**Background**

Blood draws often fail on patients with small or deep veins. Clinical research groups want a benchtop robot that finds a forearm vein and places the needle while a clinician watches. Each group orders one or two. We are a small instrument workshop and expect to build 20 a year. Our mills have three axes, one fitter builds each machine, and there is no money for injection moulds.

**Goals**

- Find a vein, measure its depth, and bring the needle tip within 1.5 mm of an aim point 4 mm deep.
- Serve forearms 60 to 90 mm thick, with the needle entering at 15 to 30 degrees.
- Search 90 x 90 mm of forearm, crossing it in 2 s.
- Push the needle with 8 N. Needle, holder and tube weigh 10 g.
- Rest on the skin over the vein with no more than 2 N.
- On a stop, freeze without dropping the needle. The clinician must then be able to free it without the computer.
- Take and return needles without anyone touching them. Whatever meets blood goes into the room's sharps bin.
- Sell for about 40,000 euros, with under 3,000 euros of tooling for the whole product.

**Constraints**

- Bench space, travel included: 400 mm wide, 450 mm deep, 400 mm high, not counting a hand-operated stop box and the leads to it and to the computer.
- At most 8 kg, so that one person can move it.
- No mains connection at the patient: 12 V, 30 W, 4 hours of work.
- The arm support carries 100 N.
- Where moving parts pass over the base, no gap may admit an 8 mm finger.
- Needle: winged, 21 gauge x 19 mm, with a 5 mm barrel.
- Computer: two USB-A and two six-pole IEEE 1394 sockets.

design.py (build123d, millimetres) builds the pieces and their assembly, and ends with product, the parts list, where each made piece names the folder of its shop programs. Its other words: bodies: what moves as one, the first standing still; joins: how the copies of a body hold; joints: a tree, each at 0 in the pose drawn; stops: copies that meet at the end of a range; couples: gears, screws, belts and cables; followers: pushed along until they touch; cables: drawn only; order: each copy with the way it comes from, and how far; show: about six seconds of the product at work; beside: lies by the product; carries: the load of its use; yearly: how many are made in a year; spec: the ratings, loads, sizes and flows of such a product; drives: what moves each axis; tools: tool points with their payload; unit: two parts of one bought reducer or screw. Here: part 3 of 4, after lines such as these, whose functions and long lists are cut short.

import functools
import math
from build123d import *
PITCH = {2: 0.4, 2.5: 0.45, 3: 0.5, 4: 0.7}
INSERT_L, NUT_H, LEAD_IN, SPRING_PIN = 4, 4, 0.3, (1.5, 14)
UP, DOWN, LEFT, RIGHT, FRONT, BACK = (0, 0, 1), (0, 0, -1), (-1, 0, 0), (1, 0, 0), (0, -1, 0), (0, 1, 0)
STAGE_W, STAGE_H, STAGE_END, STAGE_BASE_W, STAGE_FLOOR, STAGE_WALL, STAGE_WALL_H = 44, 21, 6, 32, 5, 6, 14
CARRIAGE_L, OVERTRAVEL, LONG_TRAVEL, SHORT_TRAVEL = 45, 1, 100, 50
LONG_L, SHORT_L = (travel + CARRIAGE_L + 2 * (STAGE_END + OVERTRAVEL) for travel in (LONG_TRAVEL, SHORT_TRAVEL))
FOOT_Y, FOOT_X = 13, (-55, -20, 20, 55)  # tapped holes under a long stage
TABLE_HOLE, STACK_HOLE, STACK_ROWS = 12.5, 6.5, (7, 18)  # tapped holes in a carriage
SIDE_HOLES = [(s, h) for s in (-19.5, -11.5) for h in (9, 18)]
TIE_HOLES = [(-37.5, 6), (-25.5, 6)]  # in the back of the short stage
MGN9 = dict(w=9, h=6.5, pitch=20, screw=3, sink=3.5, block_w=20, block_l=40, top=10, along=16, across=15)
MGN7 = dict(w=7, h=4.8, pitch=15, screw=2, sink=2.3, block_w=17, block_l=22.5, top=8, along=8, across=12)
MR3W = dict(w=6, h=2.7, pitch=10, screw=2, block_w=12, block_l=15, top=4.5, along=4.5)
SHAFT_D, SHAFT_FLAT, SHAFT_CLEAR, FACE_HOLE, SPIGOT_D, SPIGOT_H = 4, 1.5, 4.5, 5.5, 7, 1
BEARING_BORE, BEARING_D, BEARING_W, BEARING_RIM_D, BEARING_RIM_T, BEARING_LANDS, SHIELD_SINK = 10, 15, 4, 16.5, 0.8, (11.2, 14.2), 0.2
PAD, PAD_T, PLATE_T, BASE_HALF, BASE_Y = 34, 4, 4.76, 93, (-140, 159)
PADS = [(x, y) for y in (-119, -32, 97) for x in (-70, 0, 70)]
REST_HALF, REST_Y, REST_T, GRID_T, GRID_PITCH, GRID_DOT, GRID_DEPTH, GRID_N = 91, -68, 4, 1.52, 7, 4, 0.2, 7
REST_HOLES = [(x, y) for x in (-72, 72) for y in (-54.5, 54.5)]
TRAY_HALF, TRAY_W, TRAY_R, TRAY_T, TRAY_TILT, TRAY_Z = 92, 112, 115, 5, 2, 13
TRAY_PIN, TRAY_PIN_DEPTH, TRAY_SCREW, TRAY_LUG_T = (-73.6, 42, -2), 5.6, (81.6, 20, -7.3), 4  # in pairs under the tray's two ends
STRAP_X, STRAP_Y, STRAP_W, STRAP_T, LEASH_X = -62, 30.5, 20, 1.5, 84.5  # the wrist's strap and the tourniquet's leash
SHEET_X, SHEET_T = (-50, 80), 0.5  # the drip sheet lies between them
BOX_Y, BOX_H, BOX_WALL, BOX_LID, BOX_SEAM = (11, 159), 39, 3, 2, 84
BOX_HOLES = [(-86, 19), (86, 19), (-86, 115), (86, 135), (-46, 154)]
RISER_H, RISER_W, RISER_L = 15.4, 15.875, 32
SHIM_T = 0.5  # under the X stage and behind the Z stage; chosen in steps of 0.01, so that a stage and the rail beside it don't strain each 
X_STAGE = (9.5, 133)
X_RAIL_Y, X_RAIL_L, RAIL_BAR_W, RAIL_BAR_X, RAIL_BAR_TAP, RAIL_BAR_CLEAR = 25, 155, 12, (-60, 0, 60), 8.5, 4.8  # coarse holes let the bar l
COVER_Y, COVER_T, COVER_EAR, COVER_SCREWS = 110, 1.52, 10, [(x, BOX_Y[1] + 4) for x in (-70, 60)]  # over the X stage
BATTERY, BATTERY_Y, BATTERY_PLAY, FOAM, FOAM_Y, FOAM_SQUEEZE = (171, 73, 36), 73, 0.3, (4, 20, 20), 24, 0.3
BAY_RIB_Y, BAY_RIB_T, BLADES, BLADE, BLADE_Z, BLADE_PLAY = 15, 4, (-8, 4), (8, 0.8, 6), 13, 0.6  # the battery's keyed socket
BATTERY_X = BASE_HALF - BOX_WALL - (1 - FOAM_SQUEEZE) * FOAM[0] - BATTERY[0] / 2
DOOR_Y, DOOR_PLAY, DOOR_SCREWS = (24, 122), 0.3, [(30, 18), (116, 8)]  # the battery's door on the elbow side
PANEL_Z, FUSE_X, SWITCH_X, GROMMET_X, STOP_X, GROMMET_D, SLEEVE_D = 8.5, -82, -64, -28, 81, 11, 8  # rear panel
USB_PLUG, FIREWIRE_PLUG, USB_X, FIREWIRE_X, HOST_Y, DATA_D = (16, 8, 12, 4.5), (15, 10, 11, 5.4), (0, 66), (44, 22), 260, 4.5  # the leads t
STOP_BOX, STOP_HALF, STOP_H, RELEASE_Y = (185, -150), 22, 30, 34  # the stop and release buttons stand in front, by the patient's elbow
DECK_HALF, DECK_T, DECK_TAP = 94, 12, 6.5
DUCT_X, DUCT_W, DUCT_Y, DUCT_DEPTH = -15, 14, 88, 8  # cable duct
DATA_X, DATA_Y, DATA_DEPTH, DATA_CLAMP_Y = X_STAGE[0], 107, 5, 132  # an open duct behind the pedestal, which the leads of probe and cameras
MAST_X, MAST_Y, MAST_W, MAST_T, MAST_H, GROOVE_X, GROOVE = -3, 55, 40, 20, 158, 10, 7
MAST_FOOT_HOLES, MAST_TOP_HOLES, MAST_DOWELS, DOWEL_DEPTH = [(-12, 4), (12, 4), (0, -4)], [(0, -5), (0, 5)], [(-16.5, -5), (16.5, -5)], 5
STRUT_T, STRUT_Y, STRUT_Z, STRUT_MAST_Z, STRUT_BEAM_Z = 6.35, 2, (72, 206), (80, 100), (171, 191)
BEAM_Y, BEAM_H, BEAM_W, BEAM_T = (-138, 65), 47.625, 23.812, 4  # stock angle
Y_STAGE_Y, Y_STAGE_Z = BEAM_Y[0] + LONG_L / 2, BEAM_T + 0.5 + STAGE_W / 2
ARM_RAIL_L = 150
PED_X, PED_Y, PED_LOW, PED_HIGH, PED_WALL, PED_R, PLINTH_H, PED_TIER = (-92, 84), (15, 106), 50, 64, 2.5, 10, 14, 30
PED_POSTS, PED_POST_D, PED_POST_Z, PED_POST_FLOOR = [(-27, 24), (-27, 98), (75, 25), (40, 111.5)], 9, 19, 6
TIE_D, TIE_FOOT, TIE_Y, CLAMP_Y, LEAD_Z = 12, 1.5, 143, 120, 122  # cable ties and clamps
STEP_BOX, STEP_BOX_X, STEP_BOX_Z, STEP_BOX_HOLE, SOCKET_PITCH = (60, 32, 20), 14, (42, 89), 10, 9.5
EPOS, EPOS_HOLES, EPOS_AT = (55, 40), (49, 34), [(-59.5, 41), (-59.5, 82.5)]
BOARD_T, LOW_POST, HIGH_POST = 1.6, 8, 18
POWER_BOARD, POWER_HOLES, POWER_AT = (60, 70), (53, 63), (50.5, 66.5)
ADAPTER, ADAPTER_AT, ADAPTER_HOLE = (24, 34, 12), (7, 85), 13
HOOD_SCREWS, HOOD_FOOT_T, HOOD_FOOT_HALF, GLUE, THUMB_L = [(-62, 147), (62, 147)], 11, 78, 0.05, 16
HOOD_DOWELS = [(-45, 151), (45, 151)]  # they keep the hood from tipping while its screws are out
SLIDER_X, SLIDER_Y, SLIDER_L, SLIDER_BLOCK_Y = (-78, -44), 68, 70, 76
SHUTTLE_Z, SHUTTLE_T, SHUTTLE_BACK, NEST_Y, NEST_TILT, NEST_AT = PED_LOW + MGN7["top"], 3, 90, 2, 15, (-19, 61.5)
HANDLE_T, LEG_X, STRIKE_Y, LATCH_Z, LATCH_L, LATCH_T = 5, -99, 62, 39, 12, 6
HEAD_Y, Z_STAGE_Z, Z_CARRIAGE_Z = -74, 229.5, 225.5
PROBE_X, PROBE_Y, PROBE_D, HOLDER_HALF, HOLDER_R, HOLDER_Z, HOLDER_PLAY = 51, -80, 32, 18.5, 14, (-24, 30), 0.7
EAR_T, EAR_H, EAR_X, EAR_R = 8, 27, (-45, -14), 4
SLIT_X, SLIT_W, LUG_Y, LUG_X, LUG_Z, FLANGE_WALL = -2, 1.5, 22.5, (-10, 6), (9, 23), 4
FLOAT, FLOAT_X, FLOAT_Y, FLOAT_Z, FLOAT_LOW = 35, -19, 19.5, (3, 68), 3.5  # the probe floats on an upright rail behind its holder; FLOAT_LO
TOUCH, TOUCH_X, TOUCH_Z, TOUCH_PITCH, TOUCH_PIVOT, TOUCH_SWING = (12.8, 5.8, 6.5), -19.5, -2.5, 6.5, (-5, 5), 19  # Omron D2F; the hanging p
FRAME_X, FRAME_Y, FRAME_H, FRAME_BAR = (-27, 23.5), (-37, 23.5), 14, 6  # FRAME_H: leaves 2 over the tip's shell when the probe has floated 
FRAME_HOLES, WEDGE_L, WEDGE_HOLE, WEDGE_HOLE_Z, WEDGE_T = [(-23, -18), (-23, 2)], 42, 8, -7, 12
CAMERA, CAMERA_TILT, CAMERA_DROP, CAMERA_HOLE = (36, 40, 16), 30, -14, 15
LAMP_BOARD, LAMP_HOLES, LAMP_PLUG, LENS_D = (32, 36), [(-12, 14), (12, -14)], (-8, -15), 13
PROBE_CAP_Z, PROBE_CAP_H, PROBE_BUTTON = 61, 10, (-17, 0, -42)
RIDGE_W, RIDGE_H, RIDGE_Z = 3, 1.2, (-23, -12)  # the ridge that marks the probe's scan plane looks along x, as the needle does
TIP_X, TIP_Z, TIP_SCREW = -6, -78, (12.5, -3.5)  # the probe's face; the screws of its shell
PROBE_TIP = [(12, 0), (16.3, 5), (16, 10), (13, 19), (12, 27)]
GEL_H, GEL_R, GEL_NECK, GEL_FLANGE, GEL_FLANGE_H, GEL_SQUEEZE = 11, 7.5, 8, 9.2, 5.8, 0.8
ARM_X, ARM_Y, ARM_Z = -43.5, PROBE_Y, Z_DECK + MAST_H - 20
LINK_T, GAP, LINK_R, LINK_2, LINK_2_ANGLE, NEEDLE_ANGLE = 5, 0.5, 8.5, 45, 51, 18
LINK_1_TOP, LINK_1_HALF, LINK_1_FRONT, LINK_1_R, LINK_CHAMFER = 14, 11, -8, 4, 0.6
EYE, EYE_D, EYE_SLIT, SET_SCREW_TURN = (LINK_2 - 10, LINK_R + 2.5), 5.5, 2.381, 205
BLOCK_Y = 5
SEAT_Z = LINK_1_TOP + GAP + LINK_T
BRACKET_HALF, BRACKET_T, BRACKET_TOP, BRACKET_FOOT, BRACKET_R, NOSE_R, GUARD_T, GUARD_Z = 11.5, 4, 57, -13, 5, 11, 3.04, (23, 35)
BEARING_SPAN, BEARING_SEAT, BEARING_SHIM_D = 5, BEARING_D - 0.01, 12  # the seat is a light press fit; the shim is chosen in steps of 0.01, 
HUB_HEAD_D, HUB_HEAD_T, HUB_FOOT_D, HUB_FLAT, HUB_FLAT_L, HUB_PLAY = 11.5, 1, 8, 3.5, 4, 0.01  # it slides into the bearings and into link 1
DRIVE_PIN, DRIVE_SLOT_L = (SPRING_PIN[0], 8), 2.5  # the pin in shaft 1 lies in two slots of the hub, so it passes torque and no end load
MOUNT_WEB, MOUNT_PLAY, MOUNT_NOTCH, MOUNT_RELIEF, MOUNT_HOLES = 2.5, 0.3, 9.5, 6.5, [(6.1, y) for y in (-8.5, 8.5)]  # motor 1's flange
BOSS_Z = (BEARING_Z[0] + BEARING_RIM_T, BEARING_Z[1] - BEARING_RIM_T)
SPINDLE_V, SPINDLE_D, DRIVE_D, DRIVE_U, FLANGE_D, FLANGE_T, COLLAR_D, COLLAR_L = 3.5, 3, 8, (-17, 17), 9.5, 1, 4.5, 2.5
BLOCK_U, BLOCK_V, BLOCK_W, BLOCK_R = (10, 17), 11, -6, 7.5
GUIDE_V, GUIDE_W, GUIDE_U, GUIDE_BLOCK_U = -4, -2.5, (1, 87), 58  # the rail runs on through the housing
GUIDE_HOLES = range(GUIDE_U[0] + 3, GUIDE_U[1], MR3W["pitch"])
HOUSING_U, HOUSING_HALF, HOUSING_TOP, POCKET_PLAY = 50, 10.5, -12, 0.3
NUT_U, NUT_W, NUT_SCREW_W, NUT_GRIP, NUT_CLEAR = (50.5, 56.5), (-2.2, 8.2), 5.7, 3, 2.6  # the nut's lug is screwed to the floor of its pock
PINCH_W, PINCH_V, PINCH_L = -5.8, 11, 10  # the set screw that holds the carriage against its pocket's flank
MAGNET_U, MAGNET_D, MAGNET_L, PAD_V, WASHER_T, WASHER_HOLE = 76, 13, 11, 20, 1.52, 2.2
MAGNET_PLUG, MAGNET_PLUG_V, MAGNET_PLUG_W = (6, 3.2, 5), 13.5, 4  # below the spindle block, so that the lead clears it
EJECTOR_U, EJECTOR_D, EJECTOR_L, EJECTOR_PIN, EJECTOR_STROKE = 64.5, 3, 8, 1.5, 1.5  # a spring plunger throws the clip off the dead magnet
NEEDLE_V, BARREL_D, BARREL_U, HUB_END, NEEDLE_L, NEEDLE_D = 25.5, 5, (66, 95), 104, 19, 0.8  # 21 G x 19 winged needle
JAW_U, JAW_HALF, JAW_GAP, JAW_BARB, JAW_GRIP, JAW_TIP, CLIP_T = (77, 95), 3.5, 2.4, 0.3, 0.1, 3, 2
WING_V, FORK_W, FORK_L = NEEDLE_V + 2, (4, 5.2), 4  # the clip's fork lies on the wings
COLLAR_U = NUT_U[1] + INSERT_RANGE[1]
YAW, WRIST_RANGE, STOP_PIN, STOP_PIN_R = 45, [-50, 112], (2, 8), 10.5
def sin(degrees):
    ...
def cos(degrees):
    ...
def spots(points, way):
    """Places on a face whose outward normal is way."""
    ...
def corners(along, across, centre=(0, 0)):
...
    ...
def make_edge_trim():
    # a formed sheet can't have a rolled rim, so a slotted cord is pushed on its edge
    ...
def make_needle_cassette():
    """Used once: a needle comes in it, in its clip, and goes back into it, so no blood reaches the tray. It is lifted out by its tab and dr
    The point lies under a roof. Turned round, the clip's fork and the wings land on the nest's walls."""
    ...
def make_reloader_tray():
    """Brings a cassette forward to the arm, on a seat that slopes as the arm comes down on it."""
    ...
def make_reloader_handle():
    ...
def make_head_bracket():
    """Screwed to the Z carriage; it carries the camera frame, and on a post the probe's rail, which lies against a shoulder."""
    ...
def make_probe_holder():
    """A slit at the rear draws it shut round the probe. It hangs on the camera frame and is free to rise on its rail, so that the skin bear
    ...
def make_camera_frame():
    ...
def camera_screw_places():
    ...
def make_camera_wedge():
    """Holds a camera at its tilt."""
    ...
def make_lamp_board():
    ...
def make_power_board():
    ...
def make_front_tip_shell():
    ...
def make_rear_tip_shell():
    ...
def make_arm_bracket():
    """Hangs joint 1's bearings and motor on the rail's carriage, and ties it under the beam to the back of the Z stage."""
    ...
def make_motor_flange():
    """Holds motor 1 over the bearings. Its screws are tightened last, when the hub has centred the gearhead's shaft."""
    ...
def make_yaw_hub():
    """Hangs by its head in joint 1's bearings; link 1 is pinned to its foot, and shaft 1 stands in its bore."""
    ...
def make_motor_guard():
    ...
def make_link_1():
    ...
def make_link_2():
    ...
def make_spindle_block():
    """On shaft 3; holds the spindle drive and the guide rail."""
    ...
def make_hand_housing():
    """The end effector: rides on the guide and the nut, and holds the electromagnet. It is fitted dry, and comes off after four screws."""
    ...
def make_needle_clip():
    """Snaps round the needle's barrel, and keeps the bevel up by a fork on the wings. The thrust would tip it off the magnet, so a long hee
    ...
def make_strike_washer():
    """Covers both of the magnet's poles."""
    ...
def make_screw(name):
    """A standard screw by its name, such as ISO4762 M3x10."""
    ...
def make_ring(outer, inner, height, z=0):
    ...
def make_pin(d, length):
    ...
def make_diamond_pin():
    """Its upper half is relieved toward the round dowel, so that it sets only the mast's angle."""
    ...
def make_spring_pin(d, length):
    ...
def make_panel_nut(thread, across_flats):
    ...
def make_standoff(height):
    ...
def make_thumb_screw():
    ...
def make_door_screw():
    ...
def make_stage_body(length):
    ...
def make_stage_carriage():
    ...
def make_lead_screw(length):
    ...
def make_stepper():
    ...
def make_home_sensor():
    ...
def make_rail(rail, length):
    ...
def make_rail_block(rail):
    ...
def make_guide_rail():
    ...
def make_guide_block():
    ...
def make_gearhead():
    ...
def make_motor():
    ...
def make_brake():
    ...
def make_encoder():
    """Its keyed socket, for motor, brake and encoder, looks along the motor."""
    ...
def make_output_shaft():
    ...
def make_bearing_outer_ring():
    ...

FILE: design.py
def make_spindle_motor():
    with BuildPart() as motor:
        post(DRIVE_D, 20, [(0, 0, DRIVE_U[0])])
        block(both(1.5), both(3.5), (DRIVE_U[0] - 3, DRIVE_U[0]))  # keyed socket for motor and encoder
    return motor.part


def make_spindle_gearhead():
    with BuildPart() as gearhead:
        post(DRIVE_D - 0.02, DRIVE_U[1] - DRIVE_U[0] - 20, [(0, 0, DRIVE_U[0] + 20)])
        post(FLANGE_D, FLANGE_T, [(0, 0, DRIVE_U[1])])  # takes the thrust to the block's face
        bore(SPINDLE_D + 0.04, 5.05 + FLANGE_T, [(0, 0, DRIVE_U[1] + FLANGE_T)])
    return gearhead.part


def make_spindle():
    with BuildPart() as spindle:
        post(SPINDLE_D, COLLAR_U - DRIVE_U[1] + 5, [(0, 0, DRIVE_U[1] - 5)])
        post(COLLAR_D, COLLAR_L, [(0, 0, COLLAR_U)])  # the forward stop
    return spindle.part


def make_spindle_nut():
    with BuildPart() as nut:
        block(NUT_U, both(3), NUT_W)
        bore(SPINDLE_D + 0.06, NUT_U[1] - NUT_U[0], spots([(NUT_U[0], 0, 0)], LEFT))
        bore(2, NUT_U[1] - NUT_U[0], spots([(NUT_U[0], 0, NUT_SCREW_W)], LEFT))
    return nut.part


def make_magnet_plug():
    with BuildPart() as plug:
        block((0, MAGNET_PLUG[0]), both(MAGNET_PLUG[1] / 2), both(MAGNET_PLUG[2] / 2))
    return plug.part


def make_electromagnet():
    with BuildPart() as magnet:
        post(MAGNET_D, MAGNET_L, [(0, 0, -MAGNET_L)])
        with BuildSketch():  # the potted coil between the poles
            Circle(5.2)
            Circle(3.6, mode=Mode.SUBTRACT)
        extrude(amount=-0.2, mode=Mode.SUBTRACT)
    return magnet.part


def make_ejector():
    with BuildPart() as body:
        post(EJECTOR_D, EJECTOR_L, [(0, 0, -EJECTOR_L)])
        bore(EJECTOR_PIN + 0.04, 2 * EJECTOR_STROKE, [(0, 0, 0)])
    return body.part


def make_ejector_pin():
    """Pressed flush by the clip. It pushes with 1 N against the live magnet's 9, and the dead one keeps 0.45 N at the most."""
    return make_pin(EJECTOR_PIN, 2 * EJECTOR_STROKE)


def make_needle_barrel():
    with BuildPart() as barrel:
        post(BARREL_D, BARREL_U[1] - BARREL_U[0] - 4, [(0, 0, BARREL_U[0] + 4)])
        post(3, 4, [(0, 0, BARREL_U[0])])
        post(BARREL_D + 0.8, 1.5, [(0, 0, JAW_U[0] - 1.5)])  # the collar that the jaws bear on
        bore(1.2, BARREL_U[1] - BARREL_U[0], [(0, 0, BARREL_U[1])])
    return barrel.part

def make_needle_hub():
    length = HUB_END - BARREL_U[1]
    with BuildPart() as hub:
        post(5.8, length - 2, [(0, 0, 0)])
        post(3, length, [(0, 0, 0)])
        with BuildSketch(Plane.YZ.offset(WING_V - NEEDLE_V)) as wings:
            Polygon((0, 0.5), (11, 0.5), (11, length + 1), (3, length - 2.5), (-3, length - 2.5), (-11, length + 1), (-11, 0.5), align=None)
            fillet([v for v in wings.vertices() if abs(v.X) > 10], 1.5)
        extrude(amount=0.8)
        bore(NEEDLE_D, length, [(0, 0, length)])
    return hub.part


def make_cannula():
    length = HUB_END - BARREL_U[1] + NEEDLE_L
    with BuildPart() as cannula:
        post(NEEDLE_D, length, [(0, 0, 0)])
        bore(0.5, length, [(0, 0, length)])
        split(bisect_by=Plane((NEEDLE_D / 2, 0, length), z_dir=(-cos(15), 0, sin(15))), keep=Keep.BOTTOM)  # bevel
    return cannula.part


# ================================================================ bought: imaging and electrics
def make_probe():
    neck = (TIP_Z + PROBE_TIP[-1][1], HOLDER_Z[0])
    with BuildPart() as probe:
        with BuildSketch(Plane.XZ):
            with BuildLine():
                Spline((PROBE_D / 2, HOLDER_Z[1]), (14, 45), (9.5, PROBE_CAP_Z), tangents=((0, 1), (-0.4, 1)))
                Polyline((9.5, PROBE_CAP_Z), (0, PROBE_CAP_Z), (0, neck[1]), (PROBE_D / 2, neck[1]), (PROBE_D / 2, HOLDER_Z[1]))
            make_face()
        revolve(axis=Axis.Z)
        for x, r, z in ((0, PROBE_D / 2, neck[1]), (-1.5, 15.5, neck[1] - 9), (-4, 13.4, neck[1] - 18), (TIP_X, PROBE_TIP[-1][0], neck[0])):
            with BuildSketch(Plane.XY.offset(z)):
                with Locations((x, 0)):
                    Circle(r)
        loft()
        with BuildSketch(Plane((TIP_X, 0, TIP_Z), x_dir=RIGHT, z_dir=FRONT)):
            with BuildLine():
                Spline(PROBE_TIP)
                Polyline(PROBE_TIP[-1], (0, PROBE_TIP[-1][1]), (0, 0), PROBE_TIP[0])
            make_face()
        revolve(axis=Axis((TIP_X, 0, 0), UP))
        block((0, PROBE_D / 2 + RIDGE_H), both(RIDGE_W / 2), RIDGE_Z)
        bore(7, 6, [place * Pos(0, 0, 4) for place in spots([PROBE_BUTTON], LEFT)])
    return probe.part


def make_dome(radius, height, skirt=0):
    with BuildPart() as dome:
        with BuildSketch(Plane.XZ):
            with BuildLine():
                Spline((radius, 0), (radius * 0.62, height * 0.76), (0, height), tangents=((-0.35, 1), (-1, 0)))
                Polyline((0, height), (0, -skirt), *[(radius, -skirt)] * bool(skirt), (radius, 0))
            make_face()
        revolve(axis=Axis.Z)
    return dome.part


def make_gel_pad():
    """Stands 3 proud of the shell, and gives that much at about 1.5 N, which leaves the vein open."""
    with BuildPart() as pad:
        with BuildSketch(Plane.XZ):
            Polygon((0, 0), (0, -GEL_H), (GEL_R, -GEL_H), (GEL_NECK, -GEL_FLANGE_H), (GEL_FLANGE, -GEL_FLANGE_H), (GEL_FLANGE, 0), align=None)
        revolve(axis=Axis.Z)
    return pad.part


def make_camera():
    """x from the face that is screwed to the wedge, z up from its back; it looks down z."""
    length, width, height = CAMERA
    with BuildPart() as camera:
        block((0, length), both(width / 2), (-height, 0))
        fillet(camera.edges().filter_by(Axis.Z), 3)
        chamfer(camera.edges().group_by(Axis.Z)[-1], 0.6)
        with BuildSketch(Plane.XY.offset(3 - height)):  # seam of its two shells
            with Locations((length / 2, 0)):
                Rectangle(length, width)
                RectangleRounded(length - 0.6, width - 0.6, 2.7, mode=Mode.SUBTRACT)
        extrude(amount=0.4, mode=Mode.SUBTRACT)
        extrude(rounded((2, 11), (11, 17), 0, 1), 7)  # FireWire plug
        extrude(rounded((16, 27), (9, 16), 0, 1), 4)  # trigger socket
        post(2.5, 0.6, [(14, -10, 0)])  # status light
        extrude(rounded((8, 12), (-17, -12), 0, 0.5), -2, mode=Mode.SUBTRACT)  # service jack
        cut((18, 33), (-15, -3), (-0.2, 0))  # the field for the type plate
        post(LENS_D, 4.5, [LAMP_ON_CAMERA])
        bore(LENS_D - 4, 1, [LAMP_ON_CAMERA * Pos(0, 0, 4.5)])
        bore(2, 4, [LAMP_ON_CAMERA * Pos(x, y, 0) for x, y in LAMP_HOLES])
        bore(2.5, 5, spots([(0, y, 2 - height / 2) for y in both(CAMERA_HOLE)], LEFT))
    return camera.part


def make_touch_switch():
    """x along it, z up from its two holes."""
    (length, width, height), (x, top) = TOUCH, TOUCH_PIVOT
    with BuildPart() as switch:
        block(both(length / 2), (0, width), (top - height, top))
        for at in (-5, 0, 5):  # solder terminals
            block((at - 0.45, at + 0.45), (width / 2 - 0.25, width / 2 + 0.25), (-5, top - height))
        bore(1.04, 2.5, spots([(x, 3.85, top - 0.3)], BACK))  # the lever's seat
        bore(2.1, width, spots([(at, width, 0) for at in both(TOUCH_PITCH / 2)], BACK))
    return switch.part


def make_touch_lever():
    (x, top), reach, tip = TOUCH_PIVOT, FLOAT_LOW - TOUCH_Z, TOUCH[0] / 2
    with BuildPart() as lever:
        with BuildSketch(Plane.XZ.offset(-1.4)):
            Polygon((x, top + 0.1), (tip, reach - 0.3), (tip, reach), (x, top + 0.4), align=None)
            with Locations((x, top - 0.3)):
                Circle(0.5)
        extrude(amount=-2.4)
    return lever.part


def make_stepper_controller():
    length, height, depth = STEP_BOX
    with BuildPart() as box:
        extrude(rounded((STEP_BOX_X - length / 2, STEP_BOX_X + length / 2), both(height / 2), 0, 3), depth)
        fillet(box.edges().group_by(Axis.Z)[-1], 1)
        counterbored(3, depth - 5, depth, [(0, y, depth) for y in both(STEP_BOX_HOLE)])
        bore(6, 3, spots([(STEP_BOX_X + length / 2, k * SOCKET_PITCH, depth / 2) for k in (-1, 0, 1)], RIGHT))  # motor, chain and supply
        bore(6, 3, spots([(STEP_BOX_X - length / 2, 0, depth / 2)], LEFT))  # RS-232
        bore(3, 3, spots([(STEP_BOX_X + 15, height / 2, 4)], BACK))  # limit input
    return box.part


def make_controller_plug():
    with BuildPart() as plug:
        extrude(rounded(both(8), both(6), -8, 1.5), 8)
    return plug.part


def make_joint_controller():
    with BuildPart() as board:
        block(both(EPOS[0] / 2), both(EPOS[1] / 2), (0, BOARD_T))
        block((-16, 4), (-12, 12), (BOARD_T, 6))
        for y in both(7):  # sockets for motor with encoder, and for supply with CAN
            block((12, 22), (y - 5, y + 5), (BOARD_T, 9))
        bore(2.7, BOARD_T, level(corners(*EPOS_HOLES), BOARD_T))
    return board.part


def make_bus_adapter():
    with BuildPart() as adapter:
        extrude(rounded(both(ADAPTER[0] / 2), both(ADAPTER[1] / 2), 0, 2), ADAPTER[2])
        counterbored(3, ADAPTER[2] - 3, ADAPTER[2], [(0, y, ADAPTER[2]) for y in both(ADAPTER_HOLE)])
    return adapter.part


def make_battery():
    with BuildPart() as battery:
        block(both(BATTERY[0] / 2), both(BATTERY[1] / 2), (0, BATTERY[2]))
        fillet(battery.edges().filter_by(Axis.Y), 8)
        with BuildSketch(Plane.XY.offset(BLADE_Z)):  # slots with flared mouths; the sprung contacts in them aren't drawn
            slot = BLADE[1] / 2 + BLADE_PLAY
            side = [(0, -slot - 1), (1.5, -slot), (BLADE[0] + 1, -slot)]
            with Locations(*[(-BATTERY[0] / 2, y) for y in BLADES]):
                Polygon(*side, *[(x, -y) for x, y in side[::-1]], align=None)
        extrude(amount=BLADE[2] / 2 + 2 * BLADE_PLAY, both=True, mode=Mode.SUBTRACT)
    return battery.part


def make_battery_socket():
    with BuildPart() as socket:
        block((BOX_WALL - BASE_HALF - BATTERY_X, -BATTERY[0] / 2), both(BAY_RIB_Y - BAY_RIB_T / 2 - 0.1), (0, BLADE_Z + 9))
        with BuildSketch(Plane.XY.offset(BLADE_Z)):  # two pointed blades, off centre so that the pack goes in one way up
            side = [(0, -BLADE[1] / 2), (BLADE[0] - 1.5, -BLADE[1] / 2), (BLADE[0], -0.1)]
            with Locations(*[(-BATTERY[0] / 2, y) for y in BLADES]):
                Polygon(*side, *[(x, -y) for x, y in side[::-1]], align=None)
        extrude(amount=BLADE[2] / 2, both=True)
    return socket.part


def make_pull_ribbon():
    """A loop on the pack's end, which lies flat behind the door."""
    with BuildPart() as ribbon:
        with BuildSketch(Plane.XZ):
            with Locations((BATTERY[0] / 2 + 1.1, BATTERY[2] / 2)):
                SlotOverall(BATTERY[2] - 4, 2.2, rotation=90)
                SlotOverall(BATTERY[2] - 5, 1.2, rotation=90, mode=Mode.SUBTRACT)
        extrude(amount=10, both=True)
    return ribbon.part


def make_strap():
    # it goes under the tray and up through two slots; its ends, which close over the wrist, are drawn folded down
    with BuildPart() as strap:
        with BuildSketch(Plane.YZ):
            with Locations((0, TRAY_R)):
                Circle(TRAY_R + TRAY_T + STRAP_T)
                Circle(TRAY_R - STRAP_T, mode=Mode.SUBTRACT)
            Rectangle(2 * STRAP_Y + STRAP_T, TRAY_W, mode=Mode.INTERSECT)
        extrude(amount=STRAP_W / 2, both=True)
        with BuildSketch(Plane.YZ):
            with Locations((0, TRAY_R)):
                Circle(TRAY_R + TRAY_T)
                Circle(TRAY_R, mode=Mode.SUBTRACT)
            Rectangle(2 * STRAP_Y - STRAP_T, TRAY_W, mode=Mode.INTERSECT)
        extrude(amount=STRAP_W, both=True, mode=Mode.SUBTRACT)
    return strap.part


def make_tourniquet():
    # it closes on the upper arm, 75 to 100 above the site and clear of the probe, on a leash round the tray's end; it is drawn folded under that end
    xs, sag = (LEASH_X + STRAP_T / 2, TRAY_HALF), TRAY_R - math.sqrt(TRAY_R**2 - (STRAP_W / 2) ** 2)
    with BuildPart() as loop:
        with BuildSketch(Plane.XZ):
            with Locations((sum(xs) / 2, (sag - TRAY_T) / 2)):
                RectangleRounded(xs[1] - xs[0] + 2 * STRAP_T, TRAY_T + sag + 2 * STRAP_T, STRAP_T)
                Rectangle(xs[1] - xs[0], TRAY_T + sag, mode=Mode.SUBTRACT)
            with Locations((sum(xs) / 2, -TRAY_T - 1.5 * STRAP_T - 0.5)):
                Rectangle(12, 3 * STRAP_T + 1)
            with Locations(*[(sum(xs) / 2 + x, -TRAY_T - k * (STRAP_T + 0.5) + 0.25) for k, x in ((1, STRAP_T), (2, -STRAP_T))]):
                Rectangle(12, 0.5, mode=Mode.SUBTRACT)
        extrude(amount=STRAP_W / 2, both=True)
    return loop.part


def make_drip_sheet():
    """Laid in the tray for each patient, over both its rims; it catches what drips from the needle on the way back to the cassette."""
    with BuildPart() as sheet:
        extrude(tray_section(TRAY_T + 2 * SHEET_T), (SHEET_X[1] - SHEET_X[0]) / 2, both=True)
        extrude(tray_section(TRAY_T), TRAY_HALF, both=True, mode=Mode.SUBTRACT)
        with Locations(Pos(0, 0, TRAY_R) * Rot(0, 90, 0)):  # only what lies on top
            Cylinder(TRAY_R + TRAY_T / 2, 2 * TRAY_HALF, mode=Mode.INTERSECT)
    return sheet.part


def make_foam_pad():
    with BuildPart() as pad:
        block(both(FOAM[1] / 2), both(FOAM[2] / 2), (-FOAM[0], 0))
    return pad.part


def make_cable_tie():
    """A tie, drawn shut, on its adhesive foot."""
    with BuildPart() as tie:
        block(both(4), both(6), (0, TIE_FOOT + 0.5))
        with BuildSketch(Plane.XZ):
            with Locations((0, TIE_FOOT + 1 + TIE_D / 2)):
                Circle(TIE_D / 2 + 1)
                Circle(TIE_D / 2, mode=Mode.SUBTRACT)
        extrude(amount=1.25, both=True)
    return tie.part


def make_cable_clamp(way_width, depth):
    """Sticks across a duct or groove; its pad presses on the leads."""
    with BuildPart() as clamp:
        extrude(rounded(both(way_width / 2 + 5), both(6), 0, 2), 2)
        block(both(way_width / 2 - 0.3), both(5), (-depth, 0))
    return clamp.part


def make_rocker_switch():
    with BuildPart() as switch:
        block(both(10.5), both(7.5), (0, 2))
        block(both(9.5), both(6.35), (-11, 0))
        block(both(3.9), both(2.4), (-17.1, -11))
        block(both(10), both(2), (-BOX_WALL - 1.5, -BOX_WALL))  # its barbs
        with BuildSketch(Plane.XZ):
            Polygon((-8.3, 2), (8.3, 2), (8.3, 5.1), (0, 3.1), (-8.3, 3.1), align=None)
        extrude(amount=5, both=True)
    return switch.part


def make_stop_socket():
    with BuildPart() as socket:
        post(10, 2, [(0, 0, 0)])
        post(8, 8, [(0, 0, -8)])
        post(6.5, 5, [(0, 0, -13)])
        bore(4.5, 8, [(0, 0, 2)])
    return socket.part


def make_fuse_holder():
    with BuildPart() as holder:
        post(14, 2, [(0, 0, 0)])
        post(10, 6, [(0, 0, 2)])
        post(12, 8, [(0, 0, -8)])
        post(9, 16, [(0, 0, -24)])
        cut(both(4), both(0.6), (6.5, 8))
    return holder.part


def make_grommet(hole, wall, lip):
    with BuildPart() as grommet:
        post(hole, wall, [(0, 0, -wall)])
        post(hole + 2 * lip, lip, [(0, 0, 0), (0, 0, -wall - lip)])
        bore(hole - 2 * lip, wall + 2 * lip, [(0, 0, lip)])
    return grommet.part


def make_host_plug(sizes):
    """A moulded plug that lies on the bench; y from where its lead goes in."""
    width, height, shell_w, shell_h = sizes
    with BuildPart() as plug:
        extrude(rounded(both(width / 2), (0, 26), 0, 2), height)
        block(both(shell_w / 2), (26, 38), [height / 2 + z for z in both(shell_h / 2)])
        cut(both(shell_w / 2 - 0.4), (29, 38), [height / 2 + z for z in both(shell_h / 2 - 0.4)])
    return plug.part


def make_push_latch():
    with BuildPart() as latch:
        block(both(LATCH_L / 2), both(7.5), (0, LATCH_T))
        counterbored(2, 2.5, LATCH_T, [(0, y, LATCH_T) for y in both(4)])
    return latch.part


def make_stop_box():
    with BuildPart() as box:
        extrude(rounded(both(STOP_HALF), (-STOP_HALF, RELEASE_Y + STOP_HALF), 0, 6), STOP_H)
        fillet(box.edges().group_by(Axis.Z)[-1], 3)
        post(22, 6, [(0, RELEASE_Y, STOP_H)])  # a collar guards the release button
        bore(18, 6, [(0, RELEASE_Y, STOP_H + 6)])
    return box.part


def make_stop_knob():
    with BuildPart() as knob:
        post(14, 7, [(0, 0, 0)])
        post(29, 8, [(0, 0, 7)])
        fillet(knob.edges().group_by(Axis.Z)[-1], 5)
    return knob.part


# ================================================================ screws: standard, and where each head bears
def on(frame, points, way=UP):
    return [frame * place for place in spots(points, way)]


SET_SCREW_TOP = SHAFT_FLAT + 6
SCREWS = {
    "Rail bar screw": ("ISO7380 M4x12", on(BASE, level(RAIL_BAR_HOLES, -PLATE_T), DOWN)),
    "X rail screw": ("ISO4762 M3x8", on(X_RAIL, [(s, 0, MGN9["h"] - MGN9["sink"]) for s in X_RAIL_SCREWS])),
    "Cover screw": ("TAPPING 2.9x9.5", on(BASE, level(COVER_SCREWS, BOX_H))),
    "Box screw": ("TAPPING 2.9x13", on(BASE, level(BOX_HOLES, -PLATE_T), DOWN)),
    "Tray screw": ("ISO4762 M3x8", on(TRAY, [(x + TRAY_LUG_T, y, z) for x, y, z in TRAY_SCREWS], RIGHT)),
    "X stage screw": ("ISO7380 M3x25", on(BASE, level(RISER_HOLES, -PLATE_T), DOWN)),
    "Rest screw": ("ISO10642 M3x10", on(REST, level(REST_HOLES, REST_T))),
    "Mast foot screw": ("ISO4762 M4x16", on(DECK, level(DECK_MAST_HOLES, MAST_SINK - DECK_T), DOWN)),
    "Deck stage screw": ("ISO4762 M3x14", on(DECK, level(DECK_STAGE_HOLES, -DECK_SINK))),
    "Deck rail screw": ("ISO4762 M3x12", on(DECK, level(DECK_RAIL_HOLES, -DECK_SINK))),
    "Controller screw": ("ISO4762 M3x12", [place for box in STEP_BOXES for place in on(box, [(0, y, 5) for y in both(STEP_BOX_HOLE)])]),
    "Board screw": ("ISO4762 M2.5x5", on(DECK, level(EPOS_POSTS, EPOS_Z[1] + BOARD_T) + level(POWER_POSTS, LOW_POST + BOARD_T))),
    "Adapter screw": ("ISO4762 M3x8", on(DECK, level(ADAPTER_HOLES, 3))),
    "Pedestal screw": ("ISO4762 M3x30", on(DECK, level(PED_POSTS, PED_POST_Z + PED_POST_FLOOR))),
    "Slider screw": ("ISO4762 M2x6", on(DECK, level(SLIDER_SCREWS, PED_LOW + MGN7["h"] - MGN7["sink"]))),
    "Latch screw": ("TAPPING 2.2x9.5", on(LATCH, [(0, y, LATCH_T - 2.5) for y in both(4)])),
    "Beam screw": ("ISO4762 M4x12", on(MAST, level(MAST_TOP_HOLES, MAST_H + BEAM_T))),
    "Strut foot screw": ("ISO4762 M4x16", on(STRUT, [(STRUT_Y, z, 0) for z in STRUT_MAST_Z], DOWN)),
    "Strut top screw": ("ISO4762 M3x10", on(STRUT, [(STRUT_Y, z, 0) for z in STRUT_BEAM_Z], DOWN)),
    "Y stage screw": ("ISO10642 M3x10", on(BEAM, [(0, y, z) for y, z in BEAM_STAGE_HOLES], LEFT)),
    "Arm rail screw": ("ISO4762 M2x6", on(ARM_RAIL, [(s, 0, MGN7["h"] - MGN7["sink"]) for s in ARM_RAIL_SCREWS])),
    "Reloader screw": ("ISO4762 M2x5", on(SHUTTLE, level(SLIDER_BLOCK_HOLES[1], SHUTTLE_T))),
    "Handle screw": ("ISO4762 M2x8", on(SHUTTLE, level(SLIDER_BLOCK_HOLES[0], SHUTTLE_T + 3))),
    "Strike screw": ("TAPPING 2.2x6.5", on(SHUTTLE, [(PED_X[0] - 3.5, STRIKE_Y, LATCH_Z - SHUTTLE_Z)], FRONT)),
    "Z stage screw": ("ISO4762 M3x8", on(STAGE_Z, level(STACK_IN_Z_STAGE, STAGE_FLOOR - 2))),
    "Upright screw, thread lock": ("ISO4762 M2x4", on(ARM, [(UPRIGHT_X - BRACKET_T + UPRIGHT_SINK, y, z) for y, z in UPRIGHT_HOLES], LEFT)),
    "Tie screw, thread lock": ("ISO4762 M3x8", on(ARM, [(TIE_X - BRACKET_T, y, z) for y, z in TIE_IN_BRACKET], LEFT)),
    "Guard screw": ("ISO4762 M2x6", on(GUARD, level(GUARD_HOLES, GUARD_T))),
    "Motor screw, thread lock": ("ISO4762 M2x6", [place for motor in MOTORS[1:] for place in on(motor, [(x, 0, LINK_T - FACE_SINK) for x in both(FACE_HOLE)])]),
    "Gearhead screw, thread lock": ("ISO10642 M2x6", on(MOTORS[0], [(x, 0, MOUNT_WEB) for x in both(FACE_HOLE)])),
    "Flange screw, thread lock": ("ISO4762 M2x10", on(ARM, level(MOUNT_HOLES, BOSS_Z[0] + FACE_SINK), DOWN)),
    "Hub set screw, thread lock": ("ISO4026 M2x4", on(HUBS[0], [(HUB_FLAT + 4, 0, 0)], RIGHT)),
    "Shaft set screw, thread lock": ("ISO4026 M2x6", [place for hub in HUBS[1:] for place in on(hub, [(SET_SCREW_TOP, 0, 0)], RIGHT)]),
    "Drive set screw, thread lock": ("ISO4026 M2x3", on(DRIVE, [(DRIVE_D / 2 + 3, 0, sum(BLOCK_U) / 2)], RIGHT)),
    "Guide rail screw, thread lock": ("ISO4762 M2x12", on(HAND, [(u, GUIDE_V, BLOCK_Y + LINK_T - GUIDE_SINK) for u in GUIDE_HOLES[:2]])),
    "Guide block screw": ("ISO4762 M2x4", on(HAND, [(u, GUIDE_V, HOUSING_SINK - HOUSING_HALF) for u in GUIDE_BLOCK_HOLES], DOWN)),
    "Guide set screw": (f"ISO4026 M2x{PINCH_L}", on(HAND, [(GUIDE_BLOCK_U, GUIDE_V + MR3W["block_w"] / 2 + PINCH_L, PINCH_W)], BACK)),
    "Nut screw": ("ISO4762 M2x8", on(HAND, [(NUT_U[1] + NUT_GRIP, SPINDLE_V, NUT_SCREW_W)], RIGHT)),
    "Ear screw": ("ISO4762 M3x10", on(HEAD, [(x, EAR_Y - EAR_T + 3, z) for x, z in EAR_HOLES], FRONT)),
    "Clamp screw": ("ISO4762 M3x16", on(HEAD, [(LUG_X[1], LUG_Y, z) for z in LUG_Z], RIGHT)),
    "Frame screw": ("ISO4762 M4x35", on(HEAD, level(FRAME_HOLES, EAR_H))),
    "Float rail screw": ("ISO4762 M2x6", on(HEAD, [(x, y + MGN7["h"] - MGN7["sink"], z) for x, y, z in FLOAT_RAIL_HOLES], BACK)),
    "Holder screw": ("ISO4762 M2x6", on(HEAD, FLANGE_HOLES, BACK)),
    "Switch screw": ("ISO4762 M2x10", on(HEAD, [(x, FRAME_Y[1] + TOUCH[1], z) for x, z in TOUCH_HOLES], BACK)),
    "Wedge screw": ("ISO4762 M3x16", [place for wedge in WEDGES for place in on(wedge, [(WEDGE_T, y, WEDGE_HOLE_Z) for y in both(WEDGE_HOLE)], RIGHT)]),
    "Camera screw": ("ISO4762 M2.5x8", [wedge * place for wedge in WEDGES for place in camera_screw_places()]),
    "Lamp screw": ("ISO4762 M2x5", [place for lamp in LAMPS for place in on(lamp, level(LAMP_HOLES, BOARD_T))]),
    "Shell screw": ("TAPPING 2.2x9.5", on(TIP, [(x, -3, TIP_SCREW[1]) for x in both(TIP_SCREW[0])], FRONT)),
}


def screws(name):
    standard, places = SCREWS[name]
    return [place * make_screw(standard) for place in places]


if __name__ == "__main__":
    pad, pin, riser, cable_tie, shim = make_pad(), make_pin(3, 10), make_riser(), make_cable_tie(), make_ring(6, 3.1, SHIM_T)
    hood_pin, stop_pin, spring_pin, duct_clamp = make_pin(4, 16), make_pin(*STOP_PIN), make_spring_pin(*SPRING_PIN), make_cable_clamp(DUCT_W, 1)
    foam_pad, door_screw, usb_plug, firewire_plug = make_foam_pad(), make_door_screw(), make_host_plug(USB_PLUG), make_host_plug(FIREWIRE_PLUG)
    long_body, long_screw, stage_carriage, stepper = make_stage_body(LONG_L), make_lead_screw(LONG_L), make_stage_carriage(), make_stepper()
    stage_bearing, home_sensor = make_ring(7, 3.04, 3), make_home_sensor()
    small_block, slider_rail = make_rail_block(MGN7), make_rail(MGN7, SLIDER_L)
    low_standoff, high_standoff, small_insert, insert = make_standoff(LOW_POST), make_standoff(HIGH_POST), make_ring(3, 2, INSERT_L, -INSERT_L), make_ring(4, 3, INSERT_L, -INSERT_L)
    stepper_controller, joint_controller, thumb_screw = make_stepper_controller(), make_joint_controller(), make_thumb_screw()
    gearhead, motor, brake, encoder, output_shaft = make_gearhead(), make_motor(), make_brake(), make_encoder(), make_output_shaft()
    outer_ring, inner_ring = make_bearing_outer_ring(), make_ring(BEARING_LANDS[0], BEARING_BORE, BEARING_W)
    camera_wedge, camera, lamp_board = make_camera_wedge(), make_camera(), make_lamp_board()
    assembly = Compound(children=[
        Pos(0, 0, PAD_T) * make_base_plate(),  # Base plate-1
        *[Pos(x, y, 0) * pad for x, y in PADS],  # Pad
        GRID * make_grid_plate(),  # Grid plate-1
        REST * make_rest_frame(),  # Rest frame-1
        *[place * insert for place in on(TRAY, TRAY_SCREWS, RIGHT)],  # Tray insert
        *[place * Pos(0, 0, -TRAY_PIN_DEPTH) * pin for place in on(TRAY, TRAY_PINS, LEFT)],  # Tray pin
        TRAY * make_tray(),  # Arm tray-1
        TRAY * Pos(STRAP_X, 0, 0) * make_strap(),  # Strap-1
        TRAY * make_tourniquet(),  # Tourniquet-1
        TRAY * Pos(sum(SHEET_X) / 2, 0, 0) * make_drip_sheet(),  # Drip sheet-1
        BASE * make_base_box(),  # Base box-1
        BASE * Pos(0, 0, BOX_H - COVER_T) * make_stage_cover(),  # Stage cover-1
        *[BASE * Pos(x, X_STAGE[1], 0) * riser for x in RISER_X],  # Riser
        BASE * Pos(0, X_RAIL_Y, 0) * make_rail_bar(),  # Rail bar-1
        X_RAIL * make_rail(MGN9, X_RAIL_L),  # X rail-1
        X_RAIL * make_rail_block(MGN9),  # X rail carriage-1
        PACK * make_battery(),  # Battery-1
        PACK * make_pull_ribbon(),  # Pull ribbon-1
        PACK * make_battery_socket(),  # Battery socket-1
        DOOR * make_battery_door(),  # Battery door-1
        *[DOOR * Pos(BATTERY_Y + y, BATTERY[2] / 2, 0) * foam_pad for y in both(FOAM_Y)],  # Foam pad
        *[place * insert for place in on(DOOR, level(DOOR_SCREWS, 0))],  # Door insert
        *[place * door_screw for place in on(DOOR, level(DOOR_SCREWS, BOX_WALL))],  # Door screw

        *[place * cable_tie for place in TIES],  # Cable tie
        *[DECK * Pos(x, y, 0) * duct_clamp for x, y in ((DUCT_X, CLAMP_Y), (DATA_X, DATA_CLAMP_Y))],  # Duct clamp
        MAST * Plane((-GROOVE_X, -MAST_T / 2, LEAD_Z), x_dir=RIGHT, z_dir=FRONT).location * make_cable_clamp(GROOVE, 2.4),  # Groove clamp-1
        PANEL[FUSE_X] * make_fuse_holder(),  # Fuse holder-1
        PANEL[SWITCH_X] * make_rocker_switch(),  # Main switch-1
        PANEL[STOP_X] * make_stop_socket(),  # Stop socket-1
        PANEL[STOP_X] * Pos(0, 0, -BOX_WALL - NUT_H) * make_panel_nut(8, 13),  # Panel nut-1
        PANEL[FUSE_X] * Pos(0, 0, -BOX_WALL - NUT_H) * Rot(0, 0, 30) * make_panel_nut(12, 14),  # Fuse nut-1
        PANEL[GROMMET_X] * make_grommet(GROMMET_D, BOX_WALL, (GROMMET_D - SLEEVE_D) / 2),  # Grommet-1
        *[Pos(x, HOST_Y, 0) * usb_plug for x in USB_X],  # USB plug
        *[Pos(x, HOST_Y, 0) * firewire_plug for x in FIREWIRE_X],  # FireWire plug
        Pos(*STOP_BOX, 0) * make_stop_box(),  # Stop box-1
        Pos(*STOP_BOX, STOP_H) * make_stop_knob(),  # Stop button-1
        Pos(*STOP_BOX, STOP_H) * Pos(0, RELEASE_Y, 0) * make_pin(16, 5),  # Release button-1
        *[stage * long_body for stage in (STAGE_X, STAGE_Y)],  # Long stage body
        *[stage * Pos(s, 0, 0) * stage_carriage for stage, s in ((STAGE_X, 0), (STAGE_Y, HEAD_Y - Y_STAGE_Y))],  # Long stage carriage
        *[stage * SCREW_IN_STAGE * long_screw for stage in (STAGE_X, STAGE_Y)],  # Long stage lead screw
        *[stage * SCREW_IN_STAGE * Pos(0, 0, LONG_L / 2) * stepper for stage in (STAGE_X, STAGE_Y)],  # Long stage stepper
        *[stage * SCREW_IN_STAGE * Pos(0, 0, -LONG_L / 2) * stage_bearing for stage in (STAGE_X, STAGE_Y)],  # Long stage bearing
        *[stage * Pos(LONG_L / 2 - STAGE_END, 0, STAGE_FLOOR) * home_sensor for stage in (STAGE_X, STAGE_Y)],  # Long stage home sensor
        STAGE_Z * make_stage_body(SHORT_L),  # Short stage body-1
        STAGE_Z * Pos(Z_CARRIAGE_Z - Z_STAGE_Z, 0, 0) * stage_carriage,  # Short stage carriage-1
        STAGE_Z * SCREW_IN_STAGE * make_lead_screw(SHORT_L),  # Short stage lead screw-1
        STAGE_Z * SCREW_IN_STAGE * Pos(0, 0, SHORT_L / 2) * stepper,  # Short stage stepper-1
        STAGE_Z * SCREW_IN_STAGE * Pos(0, 0, -SHORT_L / 2) * stage_bearing,  # Short stage bearing-1
        STAGE_Z * Pos(SHORT_L / 2 - STAGE_END, 0, STAGE_FLOOR) * home_sensor,  # Short stage home sensor-1
        DECK * make_deck(),  # Deck-1
        DECK * Pos(*DECK_DOWELS[0], -DOWEL_DEPTH) * pin,  # Mast dowel-1
        DECK * Pos(*DECK_DOWELS[1], -DOWEL_DEPTH) * make_diamond_pin(),  # Diamond pin-1
        *[place * hood_pin for place in on(DECK, level(HOOD_DOWELS, -DOWEL_DEPTH))],  # Hood dowel
        MAST * make_mast(),  # Mast-1
        STRUT * make_strut(),  # Strut-1
        BEAM * make_beam(),  # Beam-1
        ARM_RAIL * make_rail(MGN7, ARM_RAIL_L),  # Arm rail-1
        ARM_RAIL * Pos(ARM_Y - Y_STAGE_Y, 0, 0) * small_block,  # Arm rail carriage-1
        DECK * make_plinth(),  # Plinth-1
        DECK * make_low_cover(),  # Low cover-1
        DECK * make_high_cover(),  # High cover-1
        *[place * low_standoff for place in on(DECK, level(EPOS_POSTS + POWER_POSTS, 0))],  # Short standoff
        *[place * high_standoff for place in on(DECK, level(EPOS_POSTS, LOW_POST + BOARD_T))],  # Long standoff
        *[DECK * Pos(x, y, z) * joint_controller for z in EPOS_Z for x, y in EPOS_AT],  # Joint controller
        DECK * Pos(*POWER_AT, LOW_POST) * make_power_board(),  # Power board-1
        DECK * Pos(*ADAPTER_AT, 0) * make_bus_adapter(),  # Bus adapter-1
        *[place * stepper_controller for place in STEP_BOXES],  # Stepper controller
        STEP_BOXES[2] * Pos(35, -STEP_BOX[1] / 2, STEP_BOX[2] / 2) * Rot(-90, 0, 0) * make_controller_plug(),  # Controller plug-1
        DECK * make_hood(),  # Hood-1
        DECK * make_hood_foot(),  # Hood foot-1
        DECK * make_edge_trim(),  # Edge trim-1
        *[place * thumb_screw for place in on(DECK, level(HOOD_SCREWS, HOOD_FOOT_T))],  # Thumb screw
        *[place * small_insert for place in on(DECK, level(SLIDER_SCREWS, PED_LOW))],  # Slider insert
        *[slider * slider_rail for slider in SLIDERS],  # Slider rail
        *[slider * Pos(SLIDER_BLOCK_Y - SLIDER_Y, 0, 0) * small_block for slider in SLIDERS],  # Slider carriage
        LATCH * make_push_latch(),  # Push latch-1
        SHUTTLE * make_reloader_tray(),  # Reloader tray-1
        SHUTTLE * make_reloader_handle(),  # Reloader handle-1
        NEST * make_needle_cassette(),  # Needle cassette-1
        HEAD * make_head_bracket(),  # Head bracket-1
        *[place * small_insert for place in on(HEAD, FLOAT_RAIL_HOLES, BACK)],  # Float insert
        FLOAT_RAIL * make_rail(MGN7, FLOAT_Z[1] - FLOAT_Z[0]),  # Float rail-1
        FLOAT_RAIL * Pos(FLOAT_BLOCK_Z - sum(FLOAT_Z) / 2, 0, 0) * small_block,  # Float carriage-1
        TOUCH_AT * make_touch_switch(),  # Touch switch-1
        TOUCH_AT * make_touch_lever(),  # Touch lever-1
        HEAD * make_probe_holder(),  # Probe holder-1
        *[place * insert for place in on(HEAD, [(LUG_X[0], LUG_Y, z) for z in LUG_Z], LEFT)],  # Holder insert
        HEAD * make_probe(),  # Ultrasound probe-1
        HEAD * Pos(0, 0, PROBE_CAP_Z) * make_dome(9.5, PROBE_CAP_H),  # Probe cap-1
        on(HEAD, [PROBE_BUTTON], LEFT)[0] * make_dome(3.5, 1.5, 2),  # Probe button-1
        TIP * make_gel_pad(),  # Gel pad-1
        TIP * make_front_tip_shell(),  # Front tip shell-1
        TIP * make_rear_tip_shell(),  # Rear tip shell-1
        HEAD * make_camera_frame(),  # Camera frame-1
        *[place * camera_wedge for place in WEDGES],  # Camera wedge
        *[place * camera for place in CAMERAS],  # Camera
        *[place * lamp_board for place in LAMPS],  # Lamp board
        *[place * shim for place in on(ARM, [(TIE_X, y, z) for y, z in TIE_IN_BRACKET], RIGHT) + on(BASE, level(RISER_HOLES, RISER_H))],  # Shim
        ARM * make_arm_bracket(),  # Arm bracket-1
        *[place * outer_ring for place in YAW_BEARINGS],  # Yaw bearing outer ring
        *[place * inner_ring for place in YAW_BEARINGS],  # Yaw bearing inner ring
        ARM * make_yaw_hub(),  # Yaw hub-1
        ARM * Pos(0, 0, LINK_1_TOP) * make_ring(BEARING_SHIM_D, HUB_FOOT_D + 0.1, SHIM_T),  # Hub shim-1
        CROSS_HOLES[0] * Rot(90, 0, 0) * make_spring_pin(*DRIVE_PIN),  # Drive pin-1
        ARM * make_motor_flange(),  # Motor flange-1
        GUARD * make_motor_guard(),  # Motor guard-1
        *[place * gearhead for place in MOTORS],  # Gearhead
        *[place * motor for place in MOTORS],  # Joint motor
        *[place * brake for place in MOTORS],  # Brake
        *[place * encoder for place in ENCODERS],  # Encoder
        *[place * output_shaft for place in SHAFTS],  # Output shaft
        *[hub * Rot(90, 0, 0) * spring_pin for hub in HUBS],  # Spring pin
        *[place * stop_pin for place in on(ARM, level([YAW_PIN], SEAT_Z), DOWN) + on(UPPER, level([WRIST_PIN], LINK_T), DOWN)],  # Stop pin
        ARM * make_link_1(),  # Shoulder link-1
        UPPER * make_link_2(),  # Upper link-1
        UPPER * Pos(*EYE, LINK_T) * make_grommet(EYE_D, LINK_T, 0.75),  # Eye grommet-1
        HAND * make_spindle_block(),  # Spindle block-1
        DRIVE * make_spindle_motor(),  # Spindle motor-1
        DRIVE * make_spindle_gearhead(),  # Spindle gearhead-1
        DRIVE * make_spindle(),  # Spindle-1
        HAND * Pos(0, SPINDLE_V, 0) * make_spindle_nut(),  # Spindle nut-1
        GUIDE * make_guide_rail(),  # Guide rail-1
        GUIDE * Pos(GUIDE_BLOCK_U, 0, 0) * make_guide_block(),  # Guide carriage-1
        HAND * make_hand_housing(),  # Hand housing-1
        MAGNET * make_electromagnet(),  # Electromagnet-1
        HAND * Pos(HOUSING_U, MAGNET_PLUG_V, MAGNET_PLUG_W) * make_magnet_plug(),  # Magnet plug-1
        EJECTOR * make_ejector(),  # Ejector-1
        EJECTOR * Pos(0, 0, -2 * EJECTOR_STROKE) * make_ejector_pin(),  # Ejector pin-1
        on(HAND, [(GUIDE_BLOCK_U, PINCH_V, PINCH_W)], BACK)[0] * small_insert,  # Hand insert-1
        MAGNET * make_strike_washer(),  # Strike washer-1
        HAND * make_needle_clip(),  # Needle clip-1
        NEEDLE * make_needle_barrel(),  # Needle barrel-1
        NEEDLE * Pos(0, 0, BARREL_U[1]) * make_needle_hub(),  # Needle wings-1
        NEEDLE * Pos(0, 0, BARREL_U[1]) * make_cannula(),  # Cannula-1
        *screws("Rail bar screw"),  # Rail bar screw
        *screws("X rail screw"),  # X rail screw
        *screws("Cover screw"),  # Cover screw
        *screws("Box screw"),  # Box screw
        *screws("Tray screw"),  # Tray screw
        *screws("X stage screw"),  # X stage screw
        *screws("Rest screw"),  # Rest screw
        *screws("Mast foot screw"),  # Mast foot screw
        *screws("Deck stage screw"),  # Deck stage screw
        *screws("Deck rail screw"),  # Deck rail screw
        *screws("Controller screw"),  # Controller screw
        *screws("Board screw"),  # Board screw
        *screws("Adapter screw"),  # Adapter screw
        *screws("Pedestal screw"),  # Pedestal screw
        *screws("Slider screw"),  # Slider screw
        *screws("Latch screw"),  # Latch screw
        *screws("Beam screw"),  # Beam screw
        *screws("Strut foot screw"),  # Strut foot screw
        *screws("Strut top screw"),  # Strut top screw
        *screws("Y stage screw"),  # Y stage screw
        *screws("Arm rail screw"),  # Arm rail screw
        *screws("Reloader screw"),  # Reloader screw
        *screws("Handle screw"),  # Handle screw
        *screws("Strike screw"),  # Strike screw
        *screws("Z stage screw"),  # Z stage screw
        *screws("Upright screw, thread lock"),  # Upright screw, thread lock
        *screws("Tie screw, thread lock"),  # Tie screw, thread lock
        *screws("Guard screw"),  # Guard screw
        *screws("Motor screw, thread lock"),  # Motor screw, thread lock
        *screws("Gearhead screw, thread lock"),  # Gearhead screw, thread lock
        *screws("Flange screw, thread lock"),  # Flange screw, thread lock
        *screws("Hub set screw, thread lock"),  # Hub set screw, thread lock
        *screws("Shaft set screw, thread lock"),  # Shaft set screw, thread lock
        *screws("Drive set screw, thread lock"),  # Drive set screw, thread lock
        *screws("Guide rail screw, thread lock"),  # Guide rail screw, thread lock
        *screws("Guide block screw"),  # Guide block screw
        *screws("Guide set screw"),  # Guide set screw
        *screws("Nut screw"),  # Nut screw
        *screws("Ear screw"),  # Ear screw
        *screws("Clamp screw"),  # Clamp screw
        *screws("Frame screw"),  # Frame screw
        *screws("Float rail screw"),  # Float rail screw
        *screws("Holder screw"),  # Holder screw
        *screws("Switch screw"),  # Switch screw
        *screws("Wedge screw"),  # Wedge screw
        *screws("Camera screw"),  # Camera screw
        *screws("Lamp screw"),  # Lamp screw
        *screws("Shell screw"),  # Shell screw
    ])


# ================================================================ product
def copies(name, *numbers):
    """The copies of a piece with these numbers; of a screw, all if none is given."""
    return [f"{name}-{k}" for k in numbers or range(1, len(SCREWS[name][1]) + 1 if name in SCREWS else 2)]


def first(name, count):
    return copies(name, *range(1, count + 1))


def each(*names):
    return [copy for name in names for copy in copies(name)]


def point(frame, x=0, y=0, z=0):
    return [round(v, 3) for v in (frame * Pos(x, y, z)).position]


def way(frame, direction=UP):
    return [round(v, 5) for v in (frame * Pos(direction)).position - frame.position]


def put(what, direction, travel):
    return {"put": what, "from": list(direction), "travel": travel}


def drive_in(name, *numbers):
    standard, places = SCREWS[name]
    return put(copies(name, *numbers), way(places[numbers[0] - 1 if numbers else 0]), float(standard.split("x")[1]) + 2)


def threads(size, depth, points, direction=DOWN, male=False):
    """Threads that run from these points in this direction."""
    return [{"male": male, "d": size, "pitch": PITCH.get(size, 1), "from": list(p), "to": [a + depth * b for a, b in zip(p, direction)]} for p in points]


def made(name, material, finish, **more):
    return {name: {"folder": name.lower().replace(" ", "_"), "material": material, "finish": finish, **more}}


def bought(name, unit, material, finish, grams, **more):
    return {name: {"bought": unit, "material": material, "finish": finish, "grams": grams, **more}}


def of_stage(axis, part):
    return {"x": f"Long stage {part}-1", "y": f"Long stage {part}-2", "z": f"Short stage {part}-1"}[axis]


def fixed_parts(axis):
    return [of_stage(axis, part) for part in ("body", "stepper", "bearing", "home sensor")]


def whole_stage(axis):
    return fixed_parts(axis) + [of_stage(axis, "carriage"), of_stage(axis, "lead screw")]


def stage_pieces(size, travel, grams, foot_threads):
    unit, finish = f"Zaber LSM{travel:03} miniature lead screw stage, NEMA 08 stepper motor 0.6 A, Hall home sensor, 25 N", "#8f93a5 anodised aluminium"
    table = threads(3, 6, level(corners(2 * TABLE_HOLE, 2 * TABLE_HOLE) + STACK_HOLES, STAGE_H)) + threads(3, 5.8, [(s, STAGE_W / 2, h) for s, h in SIDE_HOLES], FRONT)
    return {
        **bought(f"{size} stage body", unit, ALUMINIUM, finish, grams[0], threads=foot_threads),
        **bought(f"{size} stage carriage", unit, ALUMINIUM, finish, 60, threads=table),
        **bought(f"{size} stage lead screw", unit, STEEL, "steel", grams[1]),
        **bought(f"{size} stage stepper", unit, "mild steel S235", "#8f93a5 paint", 80),
        **bought(f"{size} stage bearing", unit, "bearing steel 100Cr6", "steel", 0.4),
        **bought(f"{size} stage home sensor", unit, "ABS", BLACK, 0.1),
    }


def gearmotor(k):
    return copies("Gearhead", k) + copies("Joint motor", k) + copies("Brake", k) + copies("Encoder", k)


def yaw_bearing(k):
    return copies("Yaw bearing outer ring", k) + copies("Yaw bearing inner ring", k)


def rail_threads(rail):
    return threads(rail["screw"], rail["screw"] + 0.5, level(corners(rail["along"], rail["across"]), rail["top"]))


def standoff_threads(height):
    return threads(2.5, 5, [(0, 0, 0)], male=True) + threads(2.5, 5, [(0, 0, height)])


ALUMINIUM, STEEL, SILVER, BLACK = "aluminium 6061-T6", "stainless steel 420", "#b4b7bd anodised aluminium", "black plastic"
GEARMOTOR = "16 mm DC motor 12 V 5 W, 5 mN m, with planetary gearhead 196:1 on ball bearings (0.6 N m, backlash 0.3 deg), 5 mN m power-off brake and encoder, 512 counts"
SPINDLE_DRIVE = "Maxon 8 mm DC motor 12 V 0.5 W with encoder, GP 8 S gearhead and M3 lead screw with end collar and lug nut, 8 N"
GUIDE_UNIT, PACK_UNIT = "MR3W miniature profile rail guide, 86 long", "NiMH battery pack 12 V 10 Ah, twenty cells 17 x 67, with thermal cut-out, sunk contacts and pull ribbon"
PROBE, NEEDLE_SET, STOP = "Interson USB ultrasound probe 12 MHz 5 V", "winged blood collection needle 21 G x 19", "emergency stop box, latching, 2 NC, with a guarded latching release button, 1 NC, 24 V 1 A, with 0.6 m lead"
STEP_CONTROLLER, PLUNGER = "microstepping stepper controller with limit input, RS-232, 12 V 1 A", "stainless spring plunger 3 x 8, stroke 1.5, 0.5 to 1 N"
MICROSWITCH = "lever microswitch D2F-01FL, 0.25 N, 30 V 0.1 A"
YAW_BEARING = "flanged deep groove ball bearing F6700ZZ 10 x 15 x 4, greased, C 855 N, C0 435 N"
NEEDLE_TIP = point(NEEDLE, z=HUB_END + NEEDLE_L)

pieces = {
    **made("Base plate", ALUMINIUM, SILVER),
    **made("Pad", "rubber", "#8d93a0 rubber"),
    **made("Grid plate", ALUMINIUM, "#202226 paint", inside="aluminium"),
    **made("Rest frame", "ABS", "#b9bdc9 plastic"),
    **made("Arm tray", "ABS", "#b9bdc9 plastic"),
    **made("Base box", "ABS", "#dfe6ea plastic"),
    **made("Battery door", "ABS", "#dfe6ea plastic"),
    **made("Stage cover", ALUMINIUM, "#dfe6ea anodised aluminium"),
    **made("Riser", ALUMINIUM, "aluminium"),
    **made("Rail bar", ALUMINIUM, "aluminium"),
    **made("Deck", ALUMINIUM, "#dfe6ea anodised aluminium"),
    **made("Mast", ALUMINIUM, SILVER),
    **made("Strut", ALUMINIUM, SILVER),
    **made("Beam", ALUMINIUM, SILVER),
    **made("Plinth", "ABS", "#9aa5b5 plastic"),
    **made("Low cover", "ABS", "#5d6168 plastic"),
    **made("High cover", "ABS", "#5d6168 plastic"),
    **made("Power board", "FR4", "green"),
    **made("Hood", "PETG", "clear"),
    **made("Hood foot", "PETG", "#dfe6ea plastic"),
    **made("Reloader tray", "ABS", "#8e9094 plastic"),
    **made("Reloader handle", "ABS", "#a8aaa6 plastic"),
    **made("Needle cassette", "ABS", "#8e9094 plastic"),
    **made("Head bracket", "ABS", "#8a857e plastic"),
    **made("Probe holder", "ABS", "#8a857e plastic"),
    **made("Front tip shell", "ABS", "#a9a8a5 plastic"),
    **made("Rear tip shell", "ABS", "#a9a8a5 plastic"),
    **made("Camera frame", ALUMINIUM, "#50525e anodised aluminium"),
    **made("Camera wedge", ALUMINIUM, "#90929a anodised aluminium"),
    **made("Lamp board", "FR4", "black"),
    **made("Arm bracket", ALUMINIUM, "#a8aaa6 anodised aluminium"),
    **made("Motor flange", ALUMINIUM, "#a8aaa6 anodised aluminium"),
    **made("Yaw hub", "stainless steel 303", "steel"),
    **made("Motor guard", ALUMINIUM, "#a8aaa6 anodised aluminium"),
    **made("Shoulder link", ALUMINIUM, "#a8aaa6 anodised aluminium"),
    **made("Upper link", ALUMINIUM, "#a8aaa6 anodised aluminium"),
    **made("Spindle block", ALUMINIUM, "#a8aaa6 anodised aluminium"),
    **made("Hand housing", "ABS", "#9d9b96 plastic"),
    **made("Needle clip", "ABS", "#d9c81e plastic"),
    **made("Strike washer", "mild steel S235", "zinc steel"),
    **stage_pieces("Long", LONG_TRAVEL, (150, 24), threads(3, 8, [(x, y, 0) for x in FOOT_X for y in both(FOOT_Y)], UP)),
    **stage_pieces("Short", SHORT_TRAVEL, (110, 16), threads(3, STAGE_FLOOR, level(TIE_HOLES, 0), UP)),
    **bought("X rail", "MGN9H profile rail guide, 155 long", STEEL, "steel", 59),
    **bought("X rail carriage", "MGN9H profile rail guide, 155 long", STEEL, "steel", 26, threads=rail_threads(MGN9)),
    **bought("Arm rail", "MGN7C profile rail guide, 150 long", STEEL, "steel", 33),
